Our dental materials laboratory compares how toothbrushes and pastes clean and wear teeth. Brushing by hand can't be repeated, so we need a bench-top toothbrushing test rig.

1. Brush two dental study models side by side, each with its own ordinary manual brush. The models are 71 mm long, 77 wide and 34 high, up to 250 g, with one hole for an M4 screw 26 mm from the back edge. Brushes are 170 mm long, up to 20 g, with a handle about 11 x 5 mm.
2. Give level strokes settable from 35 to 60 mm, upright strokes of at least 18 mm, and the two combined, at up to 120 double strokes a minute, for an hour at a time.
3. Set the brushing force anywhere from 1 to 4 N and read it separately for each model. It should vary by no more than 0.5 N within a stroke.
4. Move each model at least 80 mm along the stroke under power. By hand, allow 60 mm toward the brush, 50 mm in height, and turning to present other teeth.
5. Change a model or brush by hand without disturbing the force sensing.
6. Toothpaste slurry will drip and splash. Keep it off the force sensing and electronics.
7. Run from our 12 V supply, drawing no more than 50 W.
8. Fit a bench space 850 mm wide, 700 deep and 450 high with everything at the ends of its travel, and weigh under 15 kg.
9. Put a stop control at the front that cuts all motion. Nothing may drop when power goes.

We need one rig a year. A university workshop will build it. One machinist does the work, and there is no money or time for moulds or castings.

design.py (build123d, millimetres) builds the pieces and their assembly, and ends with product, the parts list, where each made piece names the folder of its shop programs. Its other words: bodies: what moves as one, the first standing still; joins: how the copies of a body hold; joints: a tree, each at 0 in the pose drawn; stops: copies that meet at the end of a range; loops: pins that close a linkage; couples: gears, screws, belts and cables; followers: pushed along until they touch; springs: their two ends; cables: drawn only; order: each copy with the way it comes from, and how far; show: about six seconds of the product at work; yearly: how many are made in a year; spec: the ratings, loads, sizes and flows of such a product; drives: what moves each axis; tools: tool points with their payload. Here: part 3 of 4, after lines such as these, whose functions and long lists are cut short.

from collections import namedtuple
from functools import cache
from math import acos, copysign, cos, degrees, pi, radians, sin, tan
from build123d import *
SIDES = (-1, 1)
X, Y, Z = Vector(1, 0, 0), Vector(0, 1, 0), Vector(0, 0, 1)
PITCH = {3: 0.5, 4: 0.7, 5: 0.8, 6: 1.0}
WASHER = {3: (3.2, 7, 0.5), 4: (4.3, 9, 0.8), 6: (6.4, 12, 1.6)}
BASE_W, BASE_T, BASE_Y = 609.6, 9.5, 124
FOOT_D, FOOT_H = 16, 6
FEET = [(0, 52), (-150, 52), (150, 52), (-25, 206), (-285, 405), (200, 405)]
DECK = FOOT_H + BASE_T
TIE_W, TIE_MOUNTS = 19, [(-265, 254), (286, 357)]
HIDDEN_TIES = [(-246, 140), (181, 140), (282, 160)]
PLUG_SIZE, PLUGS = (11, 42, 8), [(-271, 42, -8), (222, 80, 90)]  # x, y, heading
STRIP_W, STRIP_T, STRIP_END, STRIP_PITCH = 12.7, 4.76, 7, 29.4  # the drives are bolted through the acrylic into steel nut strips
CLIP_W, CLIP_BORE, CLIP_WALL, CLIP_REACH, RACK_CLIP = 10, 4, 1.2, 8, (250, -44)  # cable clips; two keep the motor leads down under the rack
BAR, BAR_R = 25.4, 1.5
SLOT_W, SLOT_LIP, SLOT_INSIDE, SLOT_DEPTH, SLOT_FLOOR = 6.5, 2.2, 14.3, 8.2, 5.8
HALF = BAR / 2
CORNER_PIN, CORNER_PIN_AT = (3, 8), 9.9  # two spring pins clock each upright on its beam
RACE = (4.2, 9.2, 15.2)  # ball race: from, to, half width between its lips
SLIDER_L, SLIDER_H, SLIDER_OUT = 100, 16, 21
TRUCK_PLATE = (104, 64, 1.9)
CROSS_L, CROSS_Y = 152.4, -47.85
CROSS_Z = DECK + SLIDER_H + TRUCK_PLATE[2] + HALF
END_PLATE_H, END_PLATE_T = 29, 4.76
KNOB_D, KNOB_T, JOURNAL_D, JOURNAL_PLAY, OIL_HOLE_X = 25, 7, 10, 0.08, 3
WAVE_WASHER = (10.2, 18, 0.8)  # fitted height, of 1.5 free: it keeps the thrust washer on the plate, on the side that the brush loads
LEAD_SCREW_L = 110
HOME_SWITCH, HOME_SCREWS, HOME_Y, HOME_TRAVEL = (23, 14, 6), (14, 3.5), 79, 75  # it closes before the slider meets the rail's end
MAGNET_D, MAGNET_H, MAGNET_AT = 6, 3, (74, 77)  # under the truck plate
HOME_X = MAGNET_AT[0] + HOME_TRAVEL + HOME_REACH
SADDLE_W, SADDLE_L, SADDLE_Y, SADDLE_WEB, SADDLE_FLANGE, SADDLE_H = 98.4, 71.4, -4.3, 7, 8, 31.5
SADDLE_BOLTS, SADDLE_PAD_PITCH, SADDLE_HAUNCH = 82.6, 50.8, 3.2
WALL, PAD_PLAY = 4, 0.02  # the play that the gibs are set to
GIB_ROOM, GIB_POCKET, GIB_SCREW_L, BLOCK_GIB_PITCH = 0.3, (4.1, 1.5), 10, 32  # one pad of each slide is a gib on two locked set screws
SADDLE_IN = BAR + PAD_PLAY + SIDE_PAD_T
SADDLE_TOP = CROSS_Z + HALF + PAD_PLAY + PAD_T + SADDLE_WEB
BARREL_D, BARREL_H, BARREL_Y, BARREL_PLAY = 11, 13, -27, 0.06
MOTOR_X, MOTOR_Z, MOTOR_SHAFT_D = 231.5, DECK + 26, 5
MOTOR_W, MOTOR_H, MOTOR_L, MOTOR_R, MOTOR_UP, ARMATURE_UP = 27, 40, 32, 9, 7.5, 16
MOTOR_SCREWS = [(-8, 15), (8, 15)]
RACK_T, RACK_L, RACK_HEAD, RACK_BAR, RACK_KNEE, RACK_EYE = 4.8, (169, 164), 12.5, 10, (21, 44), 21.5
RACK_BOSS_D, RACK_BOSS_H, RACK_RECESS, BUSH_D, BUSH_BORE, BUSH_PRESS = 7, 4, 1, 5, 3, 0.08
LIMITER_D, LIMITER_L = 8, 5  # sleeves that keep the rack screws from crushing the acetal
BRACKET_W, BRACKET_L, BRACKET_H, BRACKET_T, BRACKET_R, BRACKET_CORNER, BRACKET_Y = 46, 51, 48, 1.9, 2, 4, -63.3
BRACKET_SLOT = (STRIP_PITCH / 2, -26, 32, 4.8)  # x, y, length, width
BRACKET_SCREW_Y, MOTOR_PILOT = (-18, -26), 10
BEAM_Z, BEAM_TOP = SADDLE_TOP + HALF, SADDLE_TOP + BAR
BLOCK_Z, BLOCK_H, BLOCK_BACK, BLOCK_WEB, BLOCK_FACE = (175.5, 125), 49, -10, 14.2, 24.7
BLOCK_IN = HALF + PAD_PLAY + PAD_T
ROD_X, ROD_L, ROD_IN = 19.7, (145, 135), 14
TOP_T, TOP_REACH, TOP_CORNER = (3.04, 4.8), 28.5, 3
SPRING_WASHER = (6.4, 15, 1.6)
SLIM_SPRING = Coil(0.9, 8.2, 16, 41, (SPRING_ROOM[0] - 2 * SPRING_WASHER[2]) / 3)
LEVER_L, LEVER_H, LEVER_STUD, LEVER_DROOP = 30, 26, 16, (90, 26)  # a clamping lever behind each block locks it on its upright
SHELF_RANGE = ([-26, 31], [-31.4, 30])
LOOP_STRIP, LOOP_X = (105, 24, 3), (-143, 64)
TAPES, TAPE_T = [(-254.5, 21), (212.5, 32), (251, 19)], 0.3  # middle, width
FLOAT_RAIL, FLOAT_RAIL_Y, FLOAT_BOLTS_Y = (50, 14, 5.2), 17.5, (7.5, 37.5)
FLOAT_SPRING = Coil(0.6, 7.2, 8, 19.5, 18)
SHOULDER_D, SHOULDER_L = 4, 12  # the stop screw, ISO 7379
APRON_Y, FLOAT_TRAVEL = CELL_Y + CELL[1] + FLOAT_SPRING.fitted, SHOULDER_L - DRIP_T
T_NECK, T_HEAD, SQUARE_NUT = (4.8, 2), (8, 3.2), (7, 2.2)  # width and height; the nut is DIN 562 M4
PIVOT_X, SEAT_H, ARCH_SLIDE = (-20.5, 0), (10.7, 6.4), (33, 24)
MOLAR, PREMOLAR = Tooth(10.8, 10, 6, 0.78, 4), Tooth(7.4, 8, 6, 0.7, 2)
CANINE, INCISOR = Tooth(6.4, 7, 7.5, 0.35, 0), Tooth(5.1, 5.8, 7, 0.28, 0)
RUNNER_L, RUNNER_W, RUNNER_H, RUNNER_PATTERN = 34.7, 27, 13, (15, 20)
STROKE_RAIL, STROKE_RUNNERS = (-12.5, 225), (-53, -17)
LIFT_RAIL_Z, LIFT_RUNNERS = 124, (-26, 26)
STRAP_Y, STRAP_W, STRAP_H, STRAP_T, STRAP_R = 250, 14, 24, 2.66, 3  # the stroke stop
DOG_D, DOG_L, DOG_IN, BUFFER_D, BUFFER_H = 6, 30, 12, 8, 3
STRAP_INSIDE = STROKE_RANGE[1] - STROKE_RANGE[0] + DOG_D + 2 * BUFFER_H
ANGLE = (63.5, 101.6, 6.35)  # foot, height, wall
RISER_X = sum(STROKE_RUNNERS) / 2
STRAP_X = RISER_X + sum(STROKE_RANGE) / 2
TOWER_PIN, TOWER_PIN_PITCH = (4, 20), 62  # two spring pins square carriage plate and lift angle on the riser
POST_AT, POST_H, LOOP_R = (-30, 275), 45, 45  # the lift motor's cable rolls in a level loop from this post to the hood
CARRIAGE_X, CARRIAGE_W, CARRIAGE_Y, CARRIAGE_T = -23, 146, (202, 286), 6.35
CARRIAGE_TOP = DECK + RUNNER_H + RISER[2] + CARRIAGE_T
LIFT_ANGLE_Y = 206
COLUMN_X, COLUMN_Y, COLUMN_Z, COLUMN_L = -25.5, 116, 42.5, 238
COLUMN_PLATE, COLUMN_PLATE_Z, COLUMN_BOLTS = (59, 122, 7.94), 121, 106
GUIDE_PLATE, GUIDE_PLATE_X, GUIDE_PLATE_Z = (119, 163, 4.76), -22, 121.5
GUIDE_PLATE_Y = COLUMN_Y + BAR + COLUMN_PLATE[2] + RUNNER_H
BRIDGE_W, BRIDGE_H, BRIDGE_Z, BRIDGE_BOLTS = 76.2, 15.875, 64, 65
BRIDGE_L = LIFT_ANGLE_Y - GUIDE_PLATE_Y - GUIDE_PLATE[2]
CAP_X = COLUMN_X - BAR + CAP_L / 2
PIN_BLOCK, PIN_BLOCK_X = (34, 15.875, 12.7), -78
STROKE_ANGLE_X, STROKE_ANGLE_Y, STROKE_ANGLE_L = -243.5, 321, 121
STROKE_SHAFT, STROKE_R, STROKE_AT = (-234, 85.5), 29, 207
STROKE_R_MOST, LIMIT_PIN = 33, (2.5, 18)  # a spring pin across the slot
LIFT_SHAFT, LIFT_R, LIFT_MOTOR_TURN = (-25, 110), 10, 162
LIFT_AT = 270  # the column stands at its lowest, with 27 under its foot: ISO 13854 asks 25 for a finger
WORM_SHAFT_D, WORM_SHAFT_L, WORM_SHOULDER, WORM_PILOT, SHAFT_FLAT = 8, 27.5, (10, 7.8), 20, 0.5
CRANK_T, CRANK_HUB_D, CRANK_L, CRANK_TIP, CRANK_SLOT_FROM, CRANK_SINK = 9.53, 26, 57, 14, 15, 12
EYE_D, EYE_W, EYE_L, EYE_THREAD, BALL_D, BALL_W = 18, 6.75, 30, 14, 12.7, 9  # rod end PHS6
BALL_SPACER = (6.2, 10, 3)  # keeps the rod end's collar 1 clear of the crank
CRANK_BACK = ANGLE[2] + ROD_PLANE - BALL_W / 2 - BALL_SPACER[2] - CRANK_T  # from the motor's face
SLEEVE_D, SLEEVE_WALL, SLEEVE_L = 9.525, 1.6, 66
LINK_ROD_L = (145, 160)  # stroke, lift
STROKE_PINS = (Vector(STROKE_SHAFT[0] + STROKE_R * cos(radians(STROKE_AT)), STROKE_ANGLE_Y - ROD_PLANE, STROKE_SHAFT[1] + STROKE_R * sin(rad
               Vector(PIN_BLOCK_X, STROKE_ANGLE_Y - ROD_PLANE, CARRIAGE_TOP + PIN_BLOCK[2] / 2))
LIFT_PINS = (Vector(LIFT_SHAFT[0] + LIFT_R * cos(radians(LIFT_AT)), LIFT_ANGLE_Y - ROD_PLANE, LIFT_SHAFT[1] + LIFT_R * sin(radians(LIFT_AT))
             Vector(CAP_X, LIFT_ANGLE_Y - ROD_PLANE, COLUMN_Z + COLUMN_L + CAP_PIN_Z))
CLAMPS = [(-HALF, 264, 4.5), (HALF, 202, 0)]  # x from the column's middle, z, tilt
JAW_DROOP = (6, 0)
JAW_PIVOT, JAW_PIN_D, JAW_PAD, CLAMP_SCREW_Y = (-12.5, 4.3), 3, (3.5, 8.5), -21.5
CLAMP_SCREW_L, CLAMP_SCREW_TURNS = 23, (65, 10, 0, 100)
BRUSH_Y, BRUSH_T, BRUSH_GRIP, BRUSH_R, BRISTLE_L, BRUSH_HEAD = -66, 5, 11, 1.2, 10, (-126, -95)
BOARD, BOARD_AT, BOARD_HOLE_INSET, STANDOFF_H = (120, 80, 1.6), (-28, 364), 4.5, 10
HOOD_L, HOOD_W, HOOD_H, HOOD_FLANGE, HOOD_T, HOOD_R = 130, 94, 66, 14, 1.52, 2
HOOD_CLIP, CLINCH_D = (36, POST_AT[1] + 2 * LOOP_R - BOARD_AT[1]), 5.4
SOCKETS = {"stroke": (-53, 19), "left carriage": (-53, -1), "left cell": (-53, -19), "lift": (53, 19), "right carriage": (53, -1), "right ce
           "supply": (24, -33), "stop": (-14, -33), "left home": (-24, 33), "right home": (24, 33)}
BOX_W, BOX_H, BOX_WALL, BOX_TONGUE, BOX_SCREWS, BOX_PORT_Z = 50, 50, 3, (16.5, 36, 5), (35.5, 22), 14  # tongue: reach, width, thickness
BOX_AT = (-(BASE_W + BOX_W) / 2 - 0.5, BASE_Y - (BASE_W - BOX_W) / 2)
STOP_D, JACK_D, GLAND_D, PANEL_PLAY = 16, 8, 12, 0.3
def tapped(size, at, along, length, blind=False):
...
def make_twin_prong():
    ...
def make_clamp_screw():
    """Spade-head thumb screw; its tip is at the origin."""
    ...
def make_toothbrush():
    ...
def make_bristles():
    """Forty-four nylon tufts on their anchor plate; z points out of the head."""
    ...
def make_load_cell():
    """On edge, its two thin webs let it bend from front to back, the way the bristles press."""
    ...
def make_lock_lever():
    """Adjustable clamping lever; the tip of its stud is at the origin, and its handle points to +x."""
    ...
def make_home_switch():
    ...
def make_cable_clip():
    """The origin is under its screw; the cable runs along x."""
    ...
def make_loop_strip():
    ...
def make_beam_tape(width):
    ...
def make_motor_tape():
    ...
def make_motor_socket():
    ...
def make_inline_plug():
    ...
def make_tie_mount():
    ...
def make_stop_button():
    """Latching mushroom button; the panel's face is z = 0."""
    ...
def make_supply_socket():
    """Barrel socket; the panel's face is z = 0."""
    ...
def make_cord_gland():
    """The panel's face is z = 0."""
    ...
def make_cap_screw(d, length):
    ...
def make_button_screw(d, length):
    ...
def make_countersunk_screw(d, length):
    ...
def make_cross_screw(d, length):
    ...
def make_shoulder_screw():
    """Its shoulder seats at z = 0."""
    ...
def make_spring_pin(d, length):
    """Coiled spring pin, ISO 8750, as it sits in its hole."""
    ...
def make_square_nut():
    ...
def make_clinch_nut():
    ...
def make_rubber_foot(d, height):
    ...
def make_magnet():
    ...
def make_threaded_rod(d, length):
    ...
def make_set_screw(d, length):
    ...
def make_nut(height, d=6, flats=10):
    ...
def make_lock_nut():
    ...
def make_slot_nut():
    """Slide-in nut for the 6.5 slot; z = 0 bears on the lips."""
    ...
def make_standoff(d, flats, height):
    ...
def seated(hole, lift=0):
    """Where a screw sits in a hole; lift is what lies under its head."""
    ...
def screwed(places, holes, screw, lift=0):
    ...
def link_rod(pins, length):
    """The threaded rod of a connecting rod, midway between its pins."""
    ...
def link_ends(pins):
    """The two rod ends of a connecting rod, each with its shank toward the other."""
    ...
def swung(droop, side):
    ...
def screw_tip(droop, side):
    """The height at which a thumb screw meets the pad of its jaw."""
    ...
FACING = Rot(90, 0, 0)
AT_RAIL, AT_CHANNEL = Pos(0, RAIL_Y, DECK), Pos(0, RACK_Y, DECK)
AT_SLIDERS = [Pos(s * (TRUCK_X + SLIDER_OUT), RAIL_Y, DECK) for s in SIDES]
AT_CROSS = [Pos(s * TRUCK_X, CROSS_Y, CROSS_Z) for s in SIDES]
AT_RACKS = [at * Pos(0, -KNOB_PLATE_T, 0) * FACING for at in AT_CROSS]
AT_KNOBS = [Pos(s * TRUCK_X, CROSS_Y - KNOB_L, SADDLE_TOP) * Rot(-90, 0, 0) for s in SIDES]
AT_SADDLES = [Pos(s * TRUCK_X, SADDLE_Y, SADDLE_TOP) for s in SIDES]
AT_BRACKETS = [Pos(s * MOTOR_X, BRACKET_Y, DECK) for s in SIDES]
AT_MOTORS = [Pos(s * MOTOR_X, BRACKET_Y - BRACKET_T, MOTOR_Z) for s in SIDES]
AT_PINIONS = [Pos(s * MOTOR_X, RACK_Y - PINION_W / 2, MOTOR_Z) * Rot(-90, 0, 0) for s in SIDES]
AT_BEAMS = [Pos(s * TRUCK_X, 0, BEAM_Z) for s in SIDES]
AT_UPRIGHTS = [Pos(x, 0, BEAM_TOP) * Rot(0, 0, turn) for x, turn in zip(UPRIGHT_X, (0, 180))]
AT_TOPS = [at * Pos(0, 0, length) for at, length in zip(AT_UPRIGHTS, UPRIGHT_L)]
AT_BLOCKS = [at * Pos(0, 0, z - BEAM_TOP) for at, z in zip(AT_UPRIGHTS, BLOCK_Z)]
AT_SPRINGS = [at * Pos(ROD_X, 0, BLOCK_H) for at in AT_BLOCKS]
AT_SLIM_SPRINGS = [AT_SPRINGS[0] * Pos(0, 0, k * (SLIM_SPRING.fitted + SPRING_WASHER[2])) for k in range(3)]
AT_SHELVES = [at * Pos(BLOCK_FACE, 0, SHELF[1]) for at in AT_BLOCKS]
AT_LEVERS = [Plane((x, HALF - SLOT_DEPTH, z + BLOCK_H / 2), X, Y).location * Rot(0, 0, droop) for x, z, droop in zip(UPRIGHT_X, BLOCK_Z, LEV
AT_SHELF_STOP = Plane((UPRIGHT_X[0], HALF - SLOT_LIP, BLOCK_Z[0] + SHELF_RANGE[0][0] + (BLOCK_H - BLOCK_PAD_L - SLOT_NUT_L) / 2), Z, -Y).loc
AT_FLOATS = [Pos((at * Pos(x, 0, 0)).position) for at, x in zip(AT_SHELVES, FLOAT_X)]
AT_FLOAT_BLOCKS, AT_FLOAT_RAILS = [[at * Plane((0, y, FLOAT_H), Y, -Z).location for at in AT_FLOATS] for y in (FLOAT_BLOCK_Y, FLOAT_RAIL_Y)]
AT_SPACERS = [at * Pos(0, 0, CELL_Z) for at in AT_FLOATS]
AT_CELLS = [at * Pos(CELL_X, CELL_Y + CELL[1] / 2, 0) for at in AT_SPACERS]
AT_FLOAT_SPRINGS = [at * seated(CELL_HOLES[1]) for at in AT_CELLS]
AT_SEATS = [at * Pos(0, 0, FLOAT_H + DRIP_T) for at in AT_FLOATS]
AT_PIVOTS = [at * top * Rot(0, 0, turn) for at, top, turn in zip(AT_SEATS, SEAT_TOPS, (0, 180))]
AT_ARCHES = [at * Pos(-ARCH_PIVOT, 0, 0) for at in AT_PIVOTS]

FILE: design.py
AT_HOMES = [Pos(s * HOME_X, HOME_Y, DECK) for s in SIDES]
AT_STRAP = Pos(STRAP_X, STRAP_Y, DECK)
AT_STROKE_RAIL = Pos(*STROKE_RAIL, DECK)
AT_LIFT_RAIL = Plane((COLUMN_X, GUIDE_PLATE_Y, LIFT_RAIL_Z), Z, -Y).location
AT_RISER = Pos(RISER_X, STROKE_RAIL[1], DECK + RUNNER_H)
AT_PIN_BLOCK = Pos(PIN_BLOCK_X, PIN_BLOCK_Y, CARRIAGE_TOP)
AT_STROKE_ANGLE, AT_LIFT_ANGLE = Pos(STROKE_ANGLE_X, STROKE_ANGLE_Y, DECK), Pos(CARRIAGE_X, LIFT_ANGLE_Y, CARRIAGE_TOP)
AT_GUIDE_PLATE = Pos(GUIDE_PLATE_X, GUIDE_PLATE_Y + GUIDE_PLATE[2], GUIDE_PLATE_Z) * FACING
AT_COLUMN_PLATE = Pos(COLUMN_X, COLUMN_Y + BAR + COLUMN_PLATE[2], COLUMN_PLATE_Z) * FACING
AT_COLUMN, AT_CAP = Pos(COLUMN_X, COLUMN_Y + HALF, COLUMN_Z), Pos(CAP_X, COLUMN_Y + BAR, COLUMN_Z + COLUMN_L)
AT_OUTPUTS = [Pos(x, y + ANGLE[2], z) for (x, z), y in ((STROKE_SHAFT, STROKE_ANGLE_Y), (LIFT_SHAFT, LIFT_ANGLE_Y))]
AT_WORM_MOTORS = [at * Rot(0, -turn, 0) for at, turn in zip(AT_OUTPUTS, (0, LIFT_MOTOR_TURN))]
AT_WORM_SHAFTS = [at * FACING * Rot(0, 0, turn) for at, turn in zip(AT_OUTPUTS, (STROKE_AT, LIFT_AT))]
AT_CRANKS = [at * Pos(0, 0, CRANK_BACK) for at in AT_WORM_SHAFTS]
AT_ROD_ENDS = link_ends(STROKE_PINS) + link_ends(LIFT_PINS)
AT_CLAMPS = [Pos(COLUMN_X + x, COLUMN_Y, z) * Rot(0, -tilt, 0) for x, z, tilt in CLAMPS]
AT_CLAMP_SCREWS = [at * Pos(0, CLAMP_SCREW_Y, screw_tip(droop, s)) * Rot(90 - 90 * s, 0, 0) for at, droop in zip(AT_CLAMPS, JAW_DROOP) for s in (1, -1)]
AT_TOP_JAWS, AT_GRIPS, AT_BOTTOM_JAWS = [[at * swung(droop, s) for at, droop in zip(AT_CLAMPS, JAW_DROOP)] for s in (1, 0, -1)]
BRUSH_ROLL = JAW_DROOP[0] * 2 * JAW_PIVOT[1] / (BRUSH_GRIP - BRUSH_T)  # the handle settles in the vees of the drooping jaws
AT_BRUSH = AT_GRIPS[0] * Pos(0, BRUSH_Y, 0) * Rot(-BRUSH_ROLL, 0, 0)
AT_BRISTLES = AT_BRUSH * Pos(sum(BRUSH_HEAD) / 2, -BRUSH_T / 2, 0) * FACING
AT_HOOD = Pos(*BOARD_AT, DECK)
AT_BOARD = AT_HOOD * Pos(0, 0, STANDOFF_H)
AT_BOX = Pos(*BOX_AT, 0)
AT_BUTTON, AT_JACK, AT_GLAND = [AT_BOX * seated(port) for port in BOX_PORTS]
AT_TIES = [Pos(x, y, DECK) for x, y in TIE_MOUNTS + HIDDEN_TIES]
AT_CLIPS = [*[Pos(s * RACK_CLIP[0], RACK_CLIP[1], DECK) * Rot(0, 0, -90 * s) for s in SIDES], Pos(*POST_AT, CARRIAGE_TOP + POST_H), AT_HOOD * Pos(*HOOD_CLIP, HOOD_H)]

if __name__ == "__main__":
    def copies(piece, places):
        return [place * piece for place in places]

    def teeth(kind):
        return [arch * place for arch in AT_ARCHES for place in tooth_places(kind)]

    def each_side(places, holes, piece, lift=0):
        return [copy for place, own in zip(places, holes) for copy in screwed([place], own, piece, lift)]

    washer_t, gib_proud = WASHER[6][2], GIB_SCREW_L - WALL - GIB_ROOM - GIB_POCKET[1]
    under_base, behind_panel = Pos(0, 0, FOOT_H - STRIP_T), aim((0, 0, -BOX_WALL), -Z)
    corner = Pos(-BASE_W / 2, BASE_Y - BASE_W / 2, 0)
    assembly = Compound(children=[
        Pos(0, BASE_Y, FOOT_H) * make_base(),  # Base-1
        *copies(make_corner_pad(), [corner, Pos(0, 0, FOOT_H) * Rot(0, 180, 0) * corner]),  # Corner pad
        *copies(make_rubber_foot(FOOT_D, FOOT_H), [Pos(x, y, FOOT_H) for x, y in FEET]),  # Foot
        *copies(make_nut_strip(), [under_base * at for at in STRIPS]),  # Nut strip
        under_base * Pos(*STROKE_RAIL) * make_rail_nut_strip(),  # Rail nut strip-1
        *copies(make_tie_mount(), AT_TIES),  # Tie mount
        *copies(make_inline_plug(), [Pos(x, y, DECK) * Rot(0, 0, heading) for x, y, heading in PLUGS]),  # Inline plug
        *copies(make_cable_clip(), AT_CLIPS),  # Cable clip
        *copies(make_button_screw(4, 10), [at * Pos(0, 0, 2 * CLIP_WALL) for at in AT_CLIPS]),  # Clip screw
        *copies(make_home_switch(), AT_HOMES),  # Home switch
        *screwed(AT_HOMES, HOME_HOLES, make_cap_screw(3, 12)),  # Home switch screw
        AT_RAIL * make_slide_rail(),  # Slide rail-1
        *copies(make_slider(), AT_SLIDERS),  # Slider
        *screwed([AT_RAIL], RAIL_HOLES, make_button_screw(4, 10)),  # Rail screw
        AT_CHANNEL * make_rack_channel(),  # Rack channel-1
        *screwed([AT_CHANNEL], CHANNEL_HOLES, make_cap_screw(3, 12)),  # Channel screw

        *copies(make_motor_bracket(), AT_BRACKETS),  # Motor bracket
        *copies(tube(*WASHER[4]), [at * Pos(s * BRACKET_SLOT[0], y, BRACKET_T) for at, y in zip(AT_BRACKETS, BRACKET_SCREW_Y) for s in SIDES]),  # Bracket washer
        *copies(make_cap_screw(4, 16), [at * Pos(s * BRACKET_SLOT[0], y, BRACKET_T + WASHER[4][2]) for at, y in zip(AT_BRACKETS, BRACKET_SCREW_Y) for s in SIDES]),  # Bracket screw

        *copies(make_carriage_motor(), AT_MOTORS),  # Carriage motor
        *copies(make_carriage_motor_shaft(), [at * Plane((0, 0, 0), -Z, Y).location for at in AT_MOTORS]),  # Carriage motor shaft
        *copies(make_brush_holder(), [at * Pos(0, -MOTOR_L, ARMATURE_UP) * Rot(0, 180, 0) for at in AT_MOTORS]),  # Plus terminal
        *copies(make_brush_holder(), [at * Pos(0, -MOTOR_L, ARMATURE_UP) for at in AT_MOTORS]),  # Minus terminal
        AT_MOTORS[1] * make_motor_tape(),  # Motor tape-1
        AT_MOTORS[1] * Pos(-1, -MOTOR_L - 5, MOTOR_UP - MOTOR_H / 2 - TAPE_T) * make_motor_socket(),  # Lead socket-1
        *copies(make_cap_screw(3, 8), [at * aim((x, BRACKET_T, z), Y) for at in AT_MOTORS for x, z in MOTOR_SCREWS]),  # Motor screw
        *copies(make_pinion(), AT_PINIONS),  # Pinion
        *copies(make_set_screw(3, 4), [at * aim((0, SHAFT_FLAT - MOTOR_SHAFT_D / 2 - 4, PINION_HOLES[0].at.Z), -Y) for at in AT_PINIONS]),  # Pinion set screw

        *copies(make_truck_plate(), [at * Pos(0, 0, SLIDER_H) for at in AT_SLIDERS]),  # Truck plate
        *copies(make_magnet(), [Pos(s * MAGNET_AT[0], MAGNET_AT[1], DECK + SLIDER_H - MAGNET_H) for s in SIDES]),  # Home magnet
        *copies(make_button_screw(4, 8), [at * Pos(s * (SLIDER_OUT + HALF), 0, SLIDER_H + TRUCK_PLATE[2]) for s, at in zip(SIDES, AT_SLIDERS)]),  # Truck screw
        *copies(make_cross_rail(), AT_CROSS),  # Cross rail
        *screwed(AT_CROSS, CROSS_BOLTS, make_button_screw(4, 25)),  # Cross rail screw
        *copies(make_end_plate(), [at * Pos(0, CROSS_L + END_PLATE_T, 0) * FACING for at in AT_CROSS]),  # End plate
        *copies(make_button_screw(6, 16), [at * aim((x, CROSS_L + END_PLATE_T, 0), Y) for at in AT_CROSS for x in spaced(2, BAR)]),  # End plate screw
        AT_CROSS[0] * FACING * make_left_knob_plate(),  # Left knob plate-1
        AT_CROSS[0] * FACING * seated(OIL_HOLE, 1) * make_set_screw(3, 4),  # Oil hole screw-1
        AT_CROSS[1] * FACING * make_right_knob_plate(),  # Right knob plate-1
        AT_RACKS[0] * make_left_rack(),  # Left rack-1
        AT_RACKS[1] * make_right_rack(),  # Right rack-1
        *copies(make_rack_bush(), [at * Pos(-s * RACK_EYE, 0, 0) for s, at in zip(SIDES, AT_RACKS)]),  # Rack bush
        *copies(tube(6.3, LIMITER_D + BUSH_PRESS, LIMITER_L), [at * Pos(x, 0, 0) for at in AT_RACKS for x in spaced(2, BAR)]),  # Rack sleeve
        *copies(make_button_screw(6, 25), [at * Pos(x, 0, LIMITER_L) for at in AT_RACKS for x in spaced(2, BAR)][:3]),  # Rack screw
        AT_RACKS[1] * Pos(HALF, 0, LIMITER_L) * make_button_screw(6, 25),  # Black rack screw-1
        *copies(make_knob(), AT_KNOBS),  # Knob
        *copies(tube(*WAVE_WASHER), [at * Pos(0, 0, KNOB_T) for at in AT_KNOBS]),  # Wave washer
        *copies(make_set_screw(3, 8), [at * aim((0, -3 - 8, KNOB_T / 2), -Y) for at in AT_KNOBS]),  # Knob set screw
        *copies(make_threaded_rod(6, LEAD_SCREW_L), [at * Rot(180, 0, 0) for at in AT_KNOBS]),  # Lead screw
        *copies(tube(*WASHER[6]), [at * Pos(0, 0, KNOB_L) for at in AT_KNOBS]),  # Thrust washer
        *copies(make_nut(3), [at * Pos(0, 0, KNOB_L + washer_t) for at in AT_KNOBS]),  # Jam nut

        *copies(make_saddle(), AT_SADDLES),  # Saddle
        *copies(make_barrel_nut(), [at * Pos(0, BARREL_Y, -SADDLE_WEB) for at in AT_SADDLES]),  # Barrel nut
        *copies(make_top_pad(), [at * Plane((x, 0, -SADDLE_WEB), Y, -Z).location for at in AT_SADDLES for x in spaced(2, BAR)]),  # Top pad
        *screwed(AT_SADDLES, SADDLE_TOP_HOLES, make_countersunk_screw(3, 14)),  # Top pad screw
        *copies(make_side_pad(), [at * Plane((SADDLE_IN, 0, CROSS_Z - SADDLE_TOP), Y, -X).location for at in AT_SADDLES]),  # Side pad
        *screwed(AT_SADDLES, SADDLE_SIDE_HOLES, make_button_screw(3, 10)),  # Side pad screw
        *copies(make_side_gib(), [at * Plane((GIB_ROOM - SADDLE_IN, 0, CROSS_Z - SADDLE_TOP), Y, X).location for at in AT_SADDLES]),  # Side gib
        *screwed(AT_SADDLES, SADDLE_GIB_HOLES, make_set_screw(4, GIB_SCREW_L), gib_proud),  # Gib screw
        *screwed(AT_SADDLES, SADDLE_GIB_HOLES, make_nut(2, 4, 7)),  # Gib nut
        AT_BEAMS[0] * make_left_beam(),  # Left beam-1
        AT_BEAMS[1] * make_right_beam(),  # Right beam-1
        *copies(make_slot_nut(), [at * Pos(x, 0, SLOT_LIP - HALF) for at in AT_BEAMS for x in spaced(2, SADDLE_BOLTS)]),  # Slot nut
        *screwed(AT_SADDLES, SADDLE_BEAM_HOLES, make_button_screw(5, 14)),  # Beam screw
        AT_UPRIGHTS[0] * make_left_upright(),  # Left upright-1
        AT_UPRIGHTS[1] * make_right_upright(),  # Right upright-1
        *copies(make_cap_screw(6, 30), [at * seated(holes[0]) for at, holes in zip(AT_BEAMS, BEAM_HOLES)]),  # Upright screw
        *each_side(AT_BEAMS, BEAM_PIN_HOLES, make_spring_pin(*CORNER_PIN), -CORNER_PIN[1] / 2),  # Upright pin
        AT_SHELF_STOP * make_slot_nut(),  # Slot nut-5
        AT_SHELF_STOP * aim((0, 0, SLOT_DEPTH - SLOT_LIP - 8), -Z) * make_set_screw(5, 8),  # Shelf stop screw-1
        AT_TOPS[0] * make_left_top_plate(),  # Left top plate-1
        AT_TOPS[1] * make_right_top_plate(),  # Right top plate-1
        *copies(make_button_screw(6, 16), [at * Pos(0, 0, t) for at, t in zip(AT_TOPS, TOP_T)]),  # Top plate screw
        *copies(make_loop_strip(), [Pos(x, 0, BEAM_TOP) for x in LOOP_X]),  # Loop strip
        Pos(TAPES[0][0], 0, BEAM_Z) * make_beam_tape(TAPES[0][1]),  # End tape-1
        Pos(TAPES[1][0], 0, BEAM_Z) * make_beam_tape(TAPES[1][1]),  # Wide tape-1
        Pos(TAPES[2][0], 0, BEAM_Z) * make_beam_tape(TAPES[2][1]),  # Narrow tape-1

        AT_BLOCKS[0] * make_left_slide_block(),  # Left slide block-1
        AT_BLOCKS[1] * make_right_slide_block(),  # Right slide block-1
        *copies(make_block_pad(), [at * Plane((0, s * BLOCK_IN, BLOCK_H / 2), Z, Y * -s).location for s, at in zip(SIDES, AT_BLOCKS)]),  # Block pad
        *each_side(AT_BLOCKS, BLOCK_PAD_SCREWS, make_cross_screw(3, 10)),  # Block pad screw
        *copies(make_block_gib(), [at * Plane((0, s * (GIB_ROOM - BLOCK_IN), BLOCK_H / 2), Z, Y * s).location for s, at in zip(SIDES, AT_BLOCKS)]),  # Block gib
        *each_side(AT_BLOCKS, [holes[::2] for holes in BLOCK_REAR_HOLES], make_set_screw(4, GIB_SCREW_L), gib_proud),  # Gib screw
        *each_side(AT_BLOCKS, [holes[::2] for holes in BLOCK_REAR_HOLES], make_nut(2, 4, 7)),  # Gib nut
        *copies(make_lock_lever(), AT_LEVERS),  # Lock lever
        AT_SPRINGS[0] * Pos(0, 0, ROD_L[0] - ROD_IN) * make_threaded_rod(6, ROD_L[0]),  # Left shelf rod-1
        AT_SPRINGS[1] * Pos(0, 0, ROD_L[1] - ROD_IN) * make_threaded_rod(6, ROD_L[1]),  # Right shelf rod-1
        *copies(make_slim_spring(), AT_SLIM_SPRINGS),  # Slim spring
        *copies(tube(*SPRING_WASHER), [at * Pos(0, 0, SLIM_SPRING.fitted) for at in AT_SLIM_SPRINGS[:2]]),  # Parting washer
        AT_SPRINGS[1] * make_wide_spring(),  # Wide spring-1
        *copies(make_thumb_nut(), [at * Pos(ROD_X, 0, t) for at, t in zip(AT_TOPS, TOP_T)]),  # Thumb nut
        AT_SHELVES[0] * make_left_shelf(),  # Left shelf-1
        AT_SHELVES[1] * make_right_shelf(),  # Right shelf-1
        *screwed(AT_SHELVES, SHELF_BOLTS, make_button_screw(4, 10)),  # Shelf screw
        *copies(make_float_block(), AT_FLOAT_BLOCKS),  # Float block
        *each_side(AT_SHELVES, [holes[:2] for holes in SHELF_FLOAT_HOLES], make_cap_screw(3, 6)),  # Float block screw
        *copies(make_float_rail(), AT_FLOAT_RAILS),  # Float rail
        *screwed(AT_FLOAT_RAILS, FLOAT_RAIL_HOLES, make_cap_screw(3, 10)),  # Float rail screw
        *copies(make_drip_plate(), AT_FLOATS),  # Drip plate
        *copies(make_cell_spacer(), AT_SPACERS),  # Cell spacer
        *copies(make_load_cell(), AT_CELLS),  # Load cell
        *screwed(AT_SPACERS, SPACER_FOOT_HOLES, make_cap_screw(3, 12)),  # Spacer screw
        *screwed(AT_CELLS, CELL_BOLTS, make_cap_screw(3, 12)),  # Cell screw
        *copies(make_float_spring(), AT_FLOAT_SPRINGS),  # Float spring
        *copies(make_cap_screw(3, 6), [at * end for at in AT_FLOAT_SPRINGS for end in (Pos(), aim((0, 0, FLOAT_SPRING.fitted), -Z))]),  # Pilot screw
        *copies(make_shoulder_screw(), [at * seated(SPACER_THREADS[2]) for at in AT_SPACERS]),  # Float stop screw
        AT_SEATS[0] * make_left_arch_seat(),  # Left arch seat-1
        AT_SEATS[1] * make_right_arch_seat(),  # Right arch seat-1
        *copies(make_arch_base(), AT_ARCHES),  # Arch base
        *copies(make_square_nut(), [at * Pos(0, 0, -T_NECK[1] - SQUARE_NUT[1]) for at in AT_PIVOTS]),  # Arch nut
        *screwed(AT_ARCHES, ARCH_HOLES, tube(*WASHER[4])),  # Arch washer
        *screwed(AT_ARCHES, ARCH_HOLES, make_cap_screw(4, 16), WASHER[4][2]),  # Arch screw
        *copies(make_gum(), AT_ARCHES),  # Gum
        *copies(make_molar(), teeth(MOLAR)),  # Molar
        *copies(make_premolar(), teeth(PREMOLAR)),  # Premolar
        *copies(make_canine(), teeth(CANINE)),  # Canine
        *copies(make_incisor(), teeth(INCISOR)),  # Incisor

        AT_STROKE_RAIL * make_guide_rail(),  # Stroke rail-1
        *screwed([AT_STROKE_RAIL], GUIDE_HOLES, make_cap_screw(3, 18)),  # Stroke rail screw
        AT_STRAP * make_stroke_stop(),  # Stroke stop-1
        *screwed([AT_STRAP], STRAP_HOLES, make_cap_screw(4, 16)),  # Stroke stop screw
        *copies(make_rubber_foot(BUFFER_D, BUFFER_H), [AT_STRAP * aim((s * STRAP_INSIDE / 2, 0, RUNNER_H + DOG_HOLE.at.Z), X * s) for s in SIDES]),  # Buffer
        *copies(make_guide_block(), [Pos(x, STROKE_RAIL[1], DECK) for x in STROKE_RUNNERS]),  # Stroke block
        AT_RISER * make_riser(),  # Riser-1
        *screwed([AT_RISER], RISER_SCREWS, make_cap_screw(3, 10)),  # Riser screw
        AT_RISER * seated(DOG_HOLE, -DOG_IN) * make_spring_pin(DOG_D, DOG_L),  # Stop dog-1
        *screwed([AT_LIFT_ANGLE], LIFT_PIN_HOLES, make_spring_pin(*TOWER_PIN), -TOWER_PIN[1]),  # Tower pin
        Pos(CARRIAGE_X, CARRIAGE_Y[0], CARRIAGE_TOP - CARRIAGE_T) * make_carriage_plate(),  # Carriage plate-1
        Pos(*POST_AT, CARRIAGE_TOP) * make_standoff(4, 7, POST_H),  # Cable post-1
        AT_PIN_BLOCK * make_pin_block(),  # Pin block-1
        *screwed([AT_PIN_BLOCK], PIN_BLOCK_SCREWS, tube(*WASHER[4])),  # Pin block washer
        *screwed([AT_PIN_BLOCK], PIN_BLOCK_SCREWS, make_cap_screw(4, 20), WASHER[4][2]),  # Pin block screw
        AT_LIFT_ANGLE * make_lift_angle(),  # Lift angle-1
        *screwed([AT_LIFT_ANGLE], LIFT_FOOT_HOLES, make_cap_screw(5, 20)),  # Lift angle screw
        Pos(CARRIAGE_X, LIFT_ANGLE_Y - BRIDGE_L, BRIDGE_Z) * make_bridge(),  # Bridge-1
        *screwed([AT_LIFT_ANGLE], LIFT_BRIDGE_HOLES, make_button_screw(5, 16)),  # Bridge screw
        AT_GUIDE_PLATE * make_guide_plate(),  # Guide plate-1
        *screwed([AT_GUIDE_PLATE], GUIDE_PLATE_BOLTS, make_button_screw(5, 16)),  # Guide plate screw
        AT_LIFT_RAIL * make_guide_rail(),  # Lift rail-1
        *screwed([AT_LIFT_RAIL], GUIDE_HOLES, make_cap_screw(3, 8)),  # Lift rail screw
        *copies(make_guide_block(), [AT_LIFT_RAIL * Pos(COLUMN_PLATE_Z - LIFT_RAIL_Z + z, 0, 0) for z in LIFT_RUNNERS]),  # Lift block
        AT_COLUMN_PLATE * make_column_plate(),  # Column plate-1
        *screwed([AT_COLUMN_PLATE], COLUMN_PLATE_SCREWS, make_cap_screw(3, 6)),  # Column plate screw
        AT_COLUMN * make_column(),  # Column-1
        *screwed([AT_COLUMN], COLUMN_SCREWS, make_cap_screw(5, 25)),  # Column screw
        AT_CAP * make_cap_angle(),  # Cap angle-1
        *screwed([AT_CAP], CAP_BOLTS, make_button_screw(6, 16)),  # Cap angle screw

        AT_STROKE_ANGLE * make_stroke_angle(),  # Stroke angle-1
        *screwed([AT_STROKE_ANGLE], STROKE_FOOT_HOLES, make_cap_screw(4, 20)),  # Stroke angle screw
        *copies(make_worm_motor(), AT_WORM_MOTORS),  # Crank motor
        *copies(make_worm_motor_shaft(), AT_WORM_SHAFTS),  # Crank motor shaft
        *screwed([AT_STROKE_ANGLE], STROKE_MOTOR_HOLES[:3], make_button_screw(5, 16)),  # Crank motor screw
        *screwed([AT_LIFT_ANGLE], LIFT_MOTOR_HOLES[:3], make_button_screw(5, 16)),  # Crank motor screw
        AT_CRANKS[0] * make_stroke_crank(),  # Stroke crank-1
        AT_CRANKS[0] * seated(LIMIT_HOLE, -(LIMIT_HOLE.depth + LIMIT_PIN[1]) / 2) * make_spring_pin(*LIMIT_PIN),  # Limit pin-1
        AT_CRANKS[1] * make_lift_crank(),  # Lift crank-1
        *copies(make_cap_screw(4, 12), [at * aim((SHAFT_FLAT - WORM_SHAFT_D / 2 - 12, 0, HUB_HOLES[0].at.Z), -X) for at in AT_CRANKS]),  # Hub screw
        *screwed(AT_CRANKS, [PINCH_HOLE], make_cap_screw(4, 16)),  # Pinch screw
        *copies(make_rod_end(), AT_ROD_ENDS),  # Rod end
        *copies(make_rod_end_ball(), AT_ROD_ENDS),  # Rod end ball
        link_rod(STROKE_PINS, LINK_ROD_L[0]),  # Connecting rod-1
        link_rod(LIFT_PINS, LINK_ROD_L[1]),  # Lift connecting rod-1
        AT_ROD_ENDS[0] * aim((EYE_L, 0, 0), X) * make_rod_sleeve(),  # Rod sleeve-1
        *copies(make_nut(5.2), [at * aim((EYE_L + gap, 0, 0), X) for at, gap in zip(AT_ROD_ENDS, (SLEEVE_L, 0, 0, 0))]),  # Rod nut
        AT_ROD_ENDS[0] * Pos(0, 0, BALL_W / 2) * make_button_screw(6, 30),  # Stroke pin screw-1
        AT_ROD_ENDS[1] * aim((0, 0, -BALL_W / 2), -Z) * make_button_screw(6, 20),  # Pin screw-1
        AT_ROD_ENDS[2] * Pos(0, 0, BALL_W / 2) * make_button_screw(6, 20),  # Pin screw-2
        AT_CAP * seated(CAP_HOLES[2], washer_t) * make_button_screw(6, 55),  # Top pin screw-1
        *copies(tube(*BALL_SPACER), [at * Pos(r, 0, CRANK_T) for at, r in zip(AT_CRANKS, (STROKE_R, LIFT_R))]),  # Ball spacer
        *copies(tube(*WASHER[6]), [AT_CRANKS[0] * Pos(STROKE_R, 0, -washer_t), AT_ROD_ENDS[1] * Pos(0, 0, BALL_W / 2), AT_CAP * seated(CAP_HOLES[2])]),  # Pin washer
        AT_CRANKS[0] * aim((STROKE_R, 0, -washer_t), -Z) * make_lock_nut(),  # Stroke pin nut-1
        AT_ROD_ENDS[3] * aim((0, 0, -BALL_W / 2), -Z) * make_nut(5.2),  # Top pin nut-1
        AT_ROD_ENDS[3] * Pos(0, 0, BALL_W / 2) * make_pin_spacer(),  # Pin spacer-1

        *copies(make_clamp_fork(), AT_CLAMPS),  # Clamp fork
        *screwed([AT_COLUMN], COLUMN_CLAMP_HOLES, make_cap_screw(5, 25)),  # Fork screw
        *copies(make_single_prong(), AT_TOP_JAWS),  # Single prong
        *copies(make_twin_prong(), AT_BOTTOM_JAWS),  # Twin prong
        *copies(tube(3.2, 4, 2 * JAW_PAD[0]), [at * Pos(0, CLAMP_SCREW_Y, -JAW_PAD[0]) for at in AT_GRIPS]),  # Prong spring
        *copies(make_clamp_screw(), [at * Rot(0, 0, turn) for at, turn in zip(AT_CLAMP_SCREWS, CLAMP_SCREW_TURNS)]),  # Thumb screw
        AT_BRUSH * make_toothbrush(),  # Toothbrush-1
        AT_BRISTLES * make_bristles(),  # Bristles-1

        *copies(make_standoff(3, 5.5, STANDOFF_H), [AT_HOOD * Pos(x, y, 0) for x, y in BOARD_HOLES]),  # Standoff
        AT_BOARD * make_controller_board(),  # Controller board-1
        *copies(make_cap_screw(3, 6), [AT_BOARD * Pos(x, y, BOARD[2]) for x, y in BOARD_HOLES]),  # Board screw
        AT_HOOD * make_hood(),  # Hood-1
        *screwed([AT_HOOD], HOOD_HOLES, make_button_screw(4, 10)),  # Hood screw
        AT_HOOD * aim((*HOOD_CLIP, HOOD_H - HOOD_T), -Z) * make_clinch_nut(),  # Clinch nut-1
        AT_BOX * make_stop_box(),  # Stop box-1
        *screwed([AT_BOX], BOX_HOLES, make_cap_screw(4, 12)),  # Stop box screw
        AT_BUTTON * make_stop_button(),  # Stop button-1
        AT_JACK * make_supply_socket(),  # Supply socket-1
        AT_GLAND * make_cord_gland(),  # Cord gland-1
        AT_BUTTON * behind_panel * make_nut(3, STOP_D, 19),  # Button nut-1
        AT_JACK * behind_panel * make_nut(2, JACK_D, 10),  # Socket nut-1
        AT_GLAND * behind_panel * make_nut(3, GLAND_D, 15),  # Gland nut-1
    ])

# ---------------------------------------------------------------- product
ALUMINIUM, EXTRUDED, STEEL, FREE_STEEL, BRASS, ACETAL = "aluminium 6061-T6", "aluminium 6063-T6", "mild steel S235", "free-cutting steel 11SMnPb30", "brass C360", "acetal (POM)"
BROWNED = "#7a4a2e paint"
SHEET_ALUMINIUM, IVORY = "aluminium 5052-H32", "#f3ead2 plastic"
HANDS, LEVELS = ("left", "right"), ("upper", "lower")


def threads(holes):
    return [{"male": False, "d": h.d, "pitch": PITCH[h.d], "from": h.at, "to": h.at + h.along * h.thread} for h in holes if h.thread]


def thread(male, d, pitch, to):
    return {"male": male, "d": d, "pitch": pitch, "from": [0, 0, 0], "to": [0, 0, to]}


def made(name, material, finish, holes=()):
    return name, {"folder": name.lower().replace(" ", "_"), "material": material, "finish": finish, "threads": threads(holes)}


def bought(name, what, finish=None, grams=None, holes=(), **more):
    given = {"finish": finish, "grams": grams, "threads": threads(holes)}
    return name, {"bought": what, **{key: value for key, value in given.items() if value}, **more}


def stainless(sizes, lock=""):
    return [bought(name, size + lock, "stainless steel") for size, names in sizes.items() for name in names]


def run(name, count, batch=0):
    """Names of count copies; batch 0 is the left side's, batch 1 the right side's."""
    return [f"{name}-{batch * count + k + 1}" for k in range(count)]


def put(names, way, travel=40, **more):
    return {"put": [names] if isinstance(names, str) else names, "from": way, "travel": travel, **more}


def group(name, first, *steps):
    return {"group": name, "steps": [{"put": [first] if isinstance(first, str) else first}, *steps]}


def lead(d, colour, *legs):
    """A cable through legs of (body, point, point, ...)."""
    stops = [(leg[0], Vector(at)) for leg in legs for at in leg[1:]]
    pulls = [Vector(), *[(b - a) / (b - a).length ** 2 for (_, a), (_, b) in zip(stops, stops[1:])], Vector()]
    ways = [before + after for before, after in zip(pulls, pulls[1:])]
    ways = [Vector(way.X, way.Y, way.Z * (3 < at.Z < DECK or at.Z > DECK + 4)).normalized() for (_, at), way in zip(stops, ways)]
    return {"d": d, "finish": f"{colour} plastic", "through": [[body, at, way] for (body, at), way in zip(stops, ways)]}


def plugged(socket, shift=0):
    """The last stretch of a cable: in at the hood's open end and down into its keyed socket."""
    x, y = SOCKETS[socket]
    out = copysign(1, x)
    return [(AT_BOARD * Pos(x + out * u, y + shift, z)).position for u, z in ((44, 8), (29, 24), (14, 30), (4, 25.5), (0, 15), (0, BOARD[2]))]


SLIDE_PACK, MINI_GUIDE = "slide pack THK FBW3590, rail 500 with two ball sliders", "profile rail MGN12, 145 long, with two MGN12C blocks"
SPUR_MOTOR = "DC gear motor with spur gearbox, 12 V 3.6 W, 210:1, 24 rpm, 0.3 N m, with Hall encoder and suppression capacitor"
WORM_MOTOR = "DC gear motor with worm gearbox, 12 V 20 W, 30:1, 160 rpm, 0.6 N m, with Hall encoder, index and suppression capacitor"
ROD_END, LAB_CLAMP, BRUSH = "rod end PHS6, M6 female", "three-prong laboratory clamp, dual adjust", "manual toothbrush"
FLOAT_GUIDE = "stainless profile rail MGW7, 50 long, with one MGW7C block, light preload"
TYPODONT = "dental study model (typodont), one jaw, with gum and sixteen screw-in melamine teeth"

PIECES = dict([
    made("Base", "acrylic", "clear", BASE_HOLES),
    made("Nut strip", STEEL, "zinc steel", STRIP_HOLES),
    made("Rail nut strip", STEEL, "zinc steel", RAIL_STRIP_HOLES),
    made("Corner pad", "cork", "cork"),
    made("Rack channel", "PVC", "#55565a plastic"),
    made("Motor bracket", STEEL, "blackened steel"),
    made("Pinion", BRASS, "brass", PINION_HOLES),
    made("Rack bush", BRASS, "brass"),
    made("Truck plate", STEEL, "black paint"),
    made("Cross rail", EXTRUDED, "aluminium", CROSS_CORES),
    made("End plate", ALUMINIUM, "aluminium"),
    made("Knob", FREE_STEEL, "blackened steel", KNOB_HOLES),
    made("Saddle", ALUMINIUM, "aluminium", SADDLE_GIB_HOLES),
    made("Barrel nut", BRASS, "brass", BARREL_HOLES),
    made("Top pad", ACETAL, "white plastic", TOP_PAD_HOLES),
    made("Side pad", ACETAL, "white plastic", SIDE_PAD_HOLES),
    made("Block pad", ACETAL, "white plastic", BLOCK_PAD_HOLES),
    made("Side gib", ACETAL, "white plastic"),
    made("Block gib", ACETAL, "white plastic"),
    *[piece for k, hand in enumerate(("Left", "Right")) for piece in (
        made(f"{hand} rack", ACETAL, "black plastic"),
        made(f"{hand} knob plate", ALUMINIUM, "aluminium", [OIL_HOLE][k:]),
        made(f"{hand} beam", EXTRUDED, "aluminium"),
        made(f"{hand} upright", EXTRUDED, "aluminium", UPRIGHT_HOLES[k]),
        made(f"{hand} slide block", ALUMINIUM, "aluminium", BLOCK_HOLES[k]),
        made(f"{hand} shelf", EXTRUDED, "aluminium"),
        made(f"{hand} top plate", ALUMINIUM, "aluminium"),
        made(f"{hand} arch seat", ALUMINIUM, "aluminium", SEAT_HOLES[k]),
        bought(f"{hand} shelf rod", f"ROD M6x{ROD_L[k]} with thread lock", "stainless steel"))],
    made("Slim spring", "spring steel", BROWNED),
    made("Wide spring", "stainless steel 304", "stainless steel"),
    made("Thumb nut", FREE_STEEL, BROWNED, THUMB_HOLES),
    made("Cell spacer", ALUMINIUM, "aluminium", SPACER_THREADS),
    made("Drip plate", SHEET_ALUMINIUM, "aluminium", APRON_HOLES),
    made("Float spring", "stainless steel 304", "stainless steel"),
    made("Stroke stop", STEEL, "zinc steel"),
    made("Riser", ALUMINIUM, "aluminium", RISER_HOLES),
    made("Carriage plate", ALUMINIUM, "aluminium", CARRIAGE_HOLES),
    made("Pin block", ALUMINIUM, "aluminium", PIN_BLOCK_HOLES),
    made("Lift angle", ALUMINIUM, "aluminium"),
    made("Stroke angle", ALUMINIUM, "aluminium"),
    made("Bridge", ALUMINIUM, "aluminium", BRIDGE_HOLES),
    made("Guide plate", ALUMINIUM, "aluminium", GUIDE_PLATE_HOLES),
    made("Column plate", ALUMINIUM, "aluminium", COLUMN_PLATE_HOLES),
    made("Column", EXTRUDED, "aluminium", COLUMN_CORES),
    made("Cap angle", EXTRUDED, "aluminium"),
    made("Stroke crank", ALUMINIUM, "aluminium", HUB_HOLES),
    made("Lift crank", ALUMINIUM, "aluminium", LIFT_CRANK_HOLES + HUB_HOLES),
    made("Rod sleeve", STEEL, "blackened steel"),
    made("Pin spacer", ALUMINIUM, "aluminium"),
    made("Hood", SHEET_ALUMINIUM, "aluminium"),
    made("Stop box", "PETG", "yellow plastic"),
    made("Controller board", "FR4", "green plastic"),
    bought("Foot", f"FOOT {FOOT_D}x{FOOT_H}", "clear"),
    bought("Buffer", f"FOOT {BUFFER_D}x{BUFFER_H}", "black rubber"),
    bought("Cable clip", f"nylon P-clip for {CLIP_BORE} mm cable", "black plastic", 0.7, material="PA6"),
    bought("Home switch", "sealed reed switch, flange mount, normally open, 100 V 0.5 A", "black plastic", 3, material="PA6"),
    bought("Home magnet", f"MAGNET {MAGNET_D}x{MAGNET_H}"),
    bought("Arch base", TYPODONT, "#f2dfae plastic", 58, material="melamine"),
    bought("Gum", TYPODONT, "#ee7f72 plastic", 21, material="PVC"),
    *[bought(name, TYPODONT, IVORY, grams, material="melamine") for name, grams in (("Molar", 1.1), ("Premolar", 0.6), ("Canine", 0.5), ("Incisor", 0.3))],
    bought("Tie mount", "self-adhesive cable tie mount 19 x 19", "#efe6cf plastic", 1, material="PA6"),
    bought("Inline plug", "six-pole latching in-line connector, 3 A, on foam tape", "#efe6cf plastic", 4, material="PA6"),
    bought("Slide rail", SLIDE_PACK, "brass", 400, material="steel"),
    bought("Slider", SLIDE_PACK, "zinc steel", 95, SLIDER_HOLES, material="steel"),
    *[piece for axis in ("Stroke", "Lift") for piece in (
        bought(f"{axis} rail", MINI_GUIDE, "blackened steel", 94, material="steel"),
        bought(f"{axis} block", MINI_GUIDE, "stainless steel", 34, RUNNER_HOLES, material="steel"))],
    bought("Carriage motor", SPUR_MOTOR, "#8f918c paint", 95, MOTOR_HOLES, material="zinc"),
    bought("Carriage motor shaft", SPUR_MOTOR, "steel", 5, material="steel"),
    bought("Plus terminal", SPUR_MOTOR, "#c8321e plastic", 1, material="PA6"),
    bought("Minus terminal", SPUR_MOTOR, "black plastic", 1, material="PA6"),
    bought("Lead socket", "two-pole latching connector, 3 A", "#8f918c plastic", 2, material="PA6"),
    *[bought(name, "PVC adhesive tape", "black plastic", 1, material="PVC", flexible=True) for name in ("Motor tape", "End tape", "Wide tape", "Narrow tape")],
    bought("Loop strip", "self-adhesive loop tape 25 wide", "black rubber", 2, material="fabric"),
    bought("Load cell", "bending load cell TAL221, 10 N, 47 x 12 x 6, full bridge, 0.7 mV/V, 5 V, IP65", "aluminium", 7, CELL_HOLES, material="aluminium"),
    bought("Float rail", FLOAT_GUIDE, "stainless steel", 26, material="stainless steel"),
    bought("Float block", FLOAT_GUIDE, "blackened steel", 20, FLOAT_BLOCK_HOLES, material="stainless steel"),
    bought("Float stop screw", f"shoulder screw ISO 7379 {SHOULDER_D} x {SHOULDER_L}, M3", "stainless steel", 2.4, material="stainless steel", threads=[thread(True, 3, PITCH[3], -7)]),
    bought("Block pad screw", "countersunk screw with cross recess ISO 7046, M3 x 10", "stainless steel", 0.6, material="stainless steel", threads=[thread(True, 3, PITCH[3], -10)]),
    bought("Lock lever", f"adjustable clamping lever, M4 x {LEVER_STUD} stud with brass tip", "#d8481e paint", 22, material="zinc", threads=[thread(True, 4, PITCH[4], LEVER_STUD)]),
    bought("Arch nut", "square nut DIN 562, M4", "stainless steel", 0.6, material="stainless steel", threads=[thread(False, 4, PITCH[4], SQUARE_NUT[1])]),
    *[bought(name, f"coiled spring pin ISO 8750, {d} x {length}", "stainless steel", grams, material="stainless steel")
      for name, (d, length), grams in (("Upright pin", CORNER_PIN, 0.3), ("Tower pin", TOWER_PIN, 1.2), ("Stop dog", (DOG_D, DOG_L), 4.2), ("Limit pin", LIMIT_PIN, 0.4))],
    bought("Crank motor", WORM_MOTOR, "zinc steel", 430, WORM_HOLES, material="steel"),
    bought("Crank motor shaft", WORM_MOTOR, "steel", 22, material="steel"),
    bought("Rod end", ROD_END, "blackened steel", 20, [tapped(6, (EYE_L, 0, 0), -X, EYE_THREAD)], material="steel"),
    bought("Rod end ball", ROD_END, "blackened steel", 5, material="steel"),
    bought("Clamp fork", LAB_CLAMP, "stainless steel", 38, FORK_HOLES, material="zinc"),
    bought("Single prong", LAB_CLAMP, "zinc steel", 19, material="zinc"),
    bought("Twin prong", LAB_CLAMP, "zinc steel", 24, material="zinc"),
    bought("Thumb screw", LAB_CLAMP, "stainless steel", 5, material="steel", threads=[thread(True, 4, PITCH[4], CLAMP_SCREW_L)]),
    bought("Prong spring", LAB_CLAMP, "stainless steel", 0.1, material="spring steel"),
    bought("Toothbrush", BRUSH, "#5a2378 plastic", 10, material="PP", prop=True),
    bought("Bristles", BRUSH, "white plastic", 1, material="PA6", prop=True),
    bought("Stop button", "emergency stop button 16 mm, latching, normally closed, 24 V 6 A", "red plastic", 20, threads=[thread(True, STOP_D, 1, -26)]),
    bought("Button nut", "panel nut M16 x 1", "zinc steel", 3, threads=[thread(False, STOP_D, 1, 3)]),
    bought("Supply socket", "panel barrel socket 5.5 x 2.5, 12 V 6 A", "black plastic", 5, threads=[thread(True, JACK_D, 0.75, -15)]),
    bought("Socket nut", "panel nut M8 x 0.75", "zinc steel", 0.5, threads=[thread(False, JACK_D, 0.75, 2)]),
    bought("Cord gland", f"GLAND M{GLAND_D}", "#8f918c plastic"),
    bought("Gland nut", f"gland lock nut M{GLAND_D} x 1.5", "zinc steel", 2, threads=[thread(False, GLAND_D, 1.5, 3)]),
    bought("Clinch nut", "CLINCH M4", "zinc steel"),
    bought("Slot nut", "slide-in T-slot nut M5 for 10 series", "zinc steel", 5, [tapped(5, (0, 0, -1.5), Z, 6)], material="steel"),
    *[bought(name, f"hexagon standoff M{d} x {height}, male and female", "brass", grams, material="brass",
             threads=[thread(True, d, PITCH[d], -6), *threads([tapped(d, (0, 0, height), -Z, 2 * d)])])
      for name, d, height, grams in (("Standoff", 3, STANDOFF_H, 2), ("Cable post", 4, POST_H, 16))],
    bought("Wave washer", "wave spring washer 10.2 x 18, 1.5 high free, 30 N at 0.8", "stainless steel", 0.4, material="spring steel"),
    bought("Parting washer", "washer 6.4 x 15 x 1.6", "zinc steel", 2, material="steel"),
    bought("Ball spacer", "spacer sleeve 6.2 x 10 x 3", "stainless steel", 1.1, material="stainless steel"),
    bought("Rack sleeve", "knurled compression limiter for M6, 8 x 5", "zinc steel", 0.7, material="steel"),
    bought("Lead screw", f"ROD M6x{LEAD_SCREW_L}", "stainless steel"),
    *[bought(name, f"ROD M6x{length}", "stainless steel") for name, length in zip(("Connecting rod", "Lift connecting rod"), LINK_ROD_L)],
    bought("Black rack screw", "ISO7380 M6x25", "blackened steel"),
    bought("Top plate screw", "ISO7380 M6x16", BROWNED),
    bought("Cap angle screw", "ISO7380 M6x16 with thread lock", BROWNED),
    bought("Stroke pin screw", "ISO7380 M6x30", "blackened steel"),
    *stainless({"ISO4762 M3x6": ["Board screw"], "ISO4762 M3x12": ["Channel screw", "Home switch screw"], "ISO4762 M4x12": ["Stop box screw"],
                "ISO4762 M4x16": ["Bracket screw", "Arch screw", "Stroke stop screw"], "ISO4762 M6x30": ["Upright screw"],
                "ISO7380 M3x10": ["Side pad screw"], "ISO7380 M4x10": ["Rail screw", "Hood screw", "Shelf screw", "Clip screw"],
                "ISO7380 M4x25": ["Cross rail screw"], "ISO7380 M5x14": ["Beam screw"], "ISO7380 M6x16": ["End plate screw"],
                "ISO7380 M6x25": ["Rack screw"], "ISO7380 M6x55": ["Top pin screw"], "ISO10642 M3x14": ["Top pad screw"],
                "ISO4026 M3x4": ["Oil hole screw"], f"ISO4026 M4x{GIB_SCREW_L}": ["Gib screw"],
                "ISO7089 M4": ["Bracket washer", "Pin block washer", "Arch washer"], "ISO7089 M6": ["Thrust washer", "Pin washer"],
                "ISO4035 M4": ["Gib nut"], "ISO4035 M6": ["Jam nut"], "ISO4032 M6": ["Rod nut"], "ISO7040 M6": ["Stroke pin nut"]}),
    # What turns or shakes is locked; through the acrylic, which thread lock would crack, by a nylon patch.
    *stainless({"ISO4762 M3x6": ["Column plate screw", "Float block screw", "Pilot screw"], "ISO4762 M3x8": ["Motor screw", "Lift rail screw"],
                "ISO4762 M3x10": ["Riser screw", "Float rail screw"], "ISO4762 M3x12": ["Spacer screw", "Cell screw"], "ISO4762 M4x12": ["Hub screw"], "ISO4762 M4x16": ["Pinch screw"],
                "ISO4762 M4x20": ["Pin block screw"], "ISO4762 M5x20": ["Lift angle screw"], "ISO4762 M5x25": ["Column screw", "Fork screw"], "ISO7380 M4x8": ["Truck screw"],
                "ISO7380 M5x16": ["Bridge screw", "Guide plate screw", "Crank motor screw"], "ISO7380 M6x20": ["Pin screw"],
                "ISO4026 M3x4": ["Pinion set screw"], "ISO4026 M3x8": ["Knob set screw"], "ISO4026 M5x8": ["Shelf stop screw"], "ISO4032 M6": ["Top pin nut"]}, " with thread lock"),
    *stainless({"ISO4762 M3x18": ["Stroke rail screw"], "ISO4762 M4x20": ["Stroke angle screw"]}, " with nylon locking patch"),
])

SHELF_SPRINGS = (["Slim spring-1", "Parting washer-1", "Slim spring-2", "Parting washer-2", "Slim spring-3"], ["Wide spring-1"])
SLIM_SEATS = ["left shelf", "first washer", "second washer", "left frame"]
BEAM_TAPES = (["End tape-1"], ["Wide tape-1", "Narrow tape-1"])
RACK_SCREWS, SHELF_STOP = (run("Rack screw", 2), ["Rack screw-3", "Black rack screw-1"]), (["Slot nut-5", "Shelf stop screw-1"], [])
CARRIAGE_RANGE, CROSS_RANGE, UNLOCKED = ([-80, 27], [-15, 80]), [-3.2, 73], 90
# The working set-up lays the left arch's far molars along the middle of the stroke, feeds them up to the bristles, and then pushes the float in to 2.2 N.
ROW_SLANT, WORK_CARRIAGE, WORK_RISE, WORK_FEED, WORK_FLOAT = 15, 27, 8, 8.15, 3
# The shelf is raised until the lift ends at the crowns, so the bristles never leave the arch. Level strokes run with the lift crank held at WORK_LIFT,
# upright ones with the stroke crank held at WORK_STROKE; under the teeth the arch flares, and pushes the float in to WORK_DEEPEST.
WORK_LIFT, WORK_STROKE, WORK_DEEPEST = 130, 280, 5.4


def tooth_names(k):
    return [*run("Molar", 6, k), *run("Premolar", 4, k), *run("Canine", 2, k), *run("Incisor", 4, k)]


def side_bodies(k):
    hand, name, n = HANDS[k], HANDS[k].title(), k + 1
    return {
        f"{hand} pinion": [f"Pinion-{n}", f"Pinion set screw-{n}", f"Carriage motor shaft-{n}"],
        f"{hand} truck": [f"Slider-{n}", f"Truck plate-{n}", f"Home magnet-{n}", f"Truck screw-{n}", f"Cross rail-{n}", *run("Cross rail screw", 2, k), f"End plate-{n}", *run("End plate screw", 2, k),
                          f"{name} knob plate-1", *["Oil hole screw-1"][k:], f"{name} rack-1", f"Rack bush-{n}", *run("Rack sleeve", 2, k), *RACK_SCREWS[k]],
        f"{hand} knob": [f"Knob-{n}", f"Knob set screw-{n}", f"Lead screw-{n}", f"Wave washer-{n}", f"Thrust washer-{n}", f"Jam nut-{n}"],
        f"{hand} frame": [f"Saddle-{n}", f"Barrel nut-{n}", *run("Top pad", 2, k), *run("Top pad screw", 4, k), f"Side pad-{n}", *run("Side pad screw", 2, k),
                          f"Side gib-{n}", *run("Gib screw", 2, k), *run("Gib nut", 2, k), f"{name} beam-1", *run("Slot nut", 2, k), *run("Beam screw", 2, k),
                          f"{name} upright-1", f"Upright screw-{n}", *run("Upright pin", 2, k), *SHELF_STOP[k], f"{name} top plate-1",
                          f"Top plate screw-{n}", f"Loop strip-{n}", *BEAM_TAPES[k], *SHELF_SPRINGS[k][::2]],
        f"{hand} nut": [f"Thumb nut-{n}"],
        f"{hand} shelf": [f"{name} slide block-1", f"Block pad-{n}", *run("Block pad screw", 2, k), f"Block gib-{n}", *run("Gib screw", 2, k + 2), *run("Gib nut", 2, k + 2),
                          f"{name} shelf rod-1", f"{name} shelf-1", *run("Shelf screw", 2, k), f"Float block-{n}", *run("Float block screw", 2, k), f"Cell spacer-{n}", f"Load cell-{n}",
                          *run("Spacer screw", 2, k), *run("Cell screw", 2, k), f"Pilot screw-{2 * n - 1}", f"Float spring-{n}", f"Float stop screw-{n}"],
        f"{hand} lock": [f"Lock lever-{n}"],
        f"{hand} float": [f"Float rail-{n}", *run("Float rail screw", 2, k), f"Drip plate-{n}", f"Pilot screw-{2 * n}", f"{name} arch seat-1"],
        f"{hand} arch slide": [f"Arch nut-{n}", f"Arch screw-{n}", f"Arch washer-{n}"],
        f"{hand} arch": [f"Arch base-{n}", f"Gum-{n}", *tooth_names(k)],
    }


def joint(name, kind, on, at, axis, moves=None, **more):
    return {"name": name, "type": kind, "on": on, "moves": moves or name, "at": at, "axis": axis, **more}


def spring(copy, lower, upper, at, length):
    return {"copy": copy, "from": [lower, at.position], "to": [upper, (at * Pos(0, 0, length)).position]}


def turns(travel):
    """The angles of an M6 screw or nut for a range of travel."""
    return sorted(-360 * mm / PITCH[6] for mm in travel)


def side_joints(k):
    hand, n, rod, pivot = HANDS[k], k + 1, (AT_TOPS[k] * Pos(ROD_X, 0, TOP_T[k])).position, Plane(AT_PIVOTS[k])
    unlocked = {f"{hand} lock": UNLOCKED}
    lowered = {} if k else {**unlocked, "left nut": 360 * 20}  # the left arch is lowered to pass under the brush
    first, free = {"after": lowered} if lowered else {}, unlocked if k else {**unlocked, "lift": 180}  # and the brush is raised for it to rise
    return [
        joint(f"{hand} carriage", "slide", "base", AT_SLIDERS[k].position + Z * RACE[1], X, f"{hand} truck", range=CARRIAGE_RANGE[k]),
        joint(f"{hand} pinion", "hinge", "base", AT_MOTORS[k].position, Y),
        joint(f"{hand} cross slide", "slide", f"{hand} truck", AT_SADDLES[k].position, Y, f"{hand} frame", range=CROSS_RANGE, **first),
        joint(f"{hand} knob", "hinge", f"{hand} truck", AT_KNOBS[k].position, Y, range=turns(CROSS_RANGE), **first),
        joint(f"{hand} shelf", "slide", f"{hand} frame", AT_BLOCKS[k].position, Z, range=SHELF_RANGE[k], after=free),
        joint(f"{hand} lock", "screw", f"{hand} shelf", AT_LEVERS[k].position, Y, pitch=PITCH[4], range=[0, UNLOCKED]),
        # turned on after its shelf has landed, a thumb nut comes off its rod
        joint(f"{hand} nut", "screw", f"{hand} shelf", rod, Z, pitch=PITCH[6], range=turns(SHELF_RANGE[k]), after=free),
        joint(f"{hand} float", "slide", f"{hand} shelf", AT_FLOAT_BLOCKS[k].position - Z * FLOAT_RAIL[2] / 2, -Y, range=[0, FLOAT_TRAVEL]),
        joint(f"{hand} arch slide", "slide", f"{hand} float", pivot.origin - pivot.z_dir * (T_NECK[1] + SQUARE_NUT[1] / 2), pivot.x_dir, range=[0, ARCH_SLIDE[k]],
              comes_out=True, holds_by=[f"Arch nut-{n}", f"{hand.title()} arch seat-1"], **first),
        joint(f"{hand} arch", "hinge", f"{hand} arch slide", pivot.origin, pivot.z_dir, holds_by=[f"Arch washer-{n}", f"Arch base-{n}"],
              after={**lowered, f"{hand} arch slide": ARCH_SLIDE[k]}),
    ]
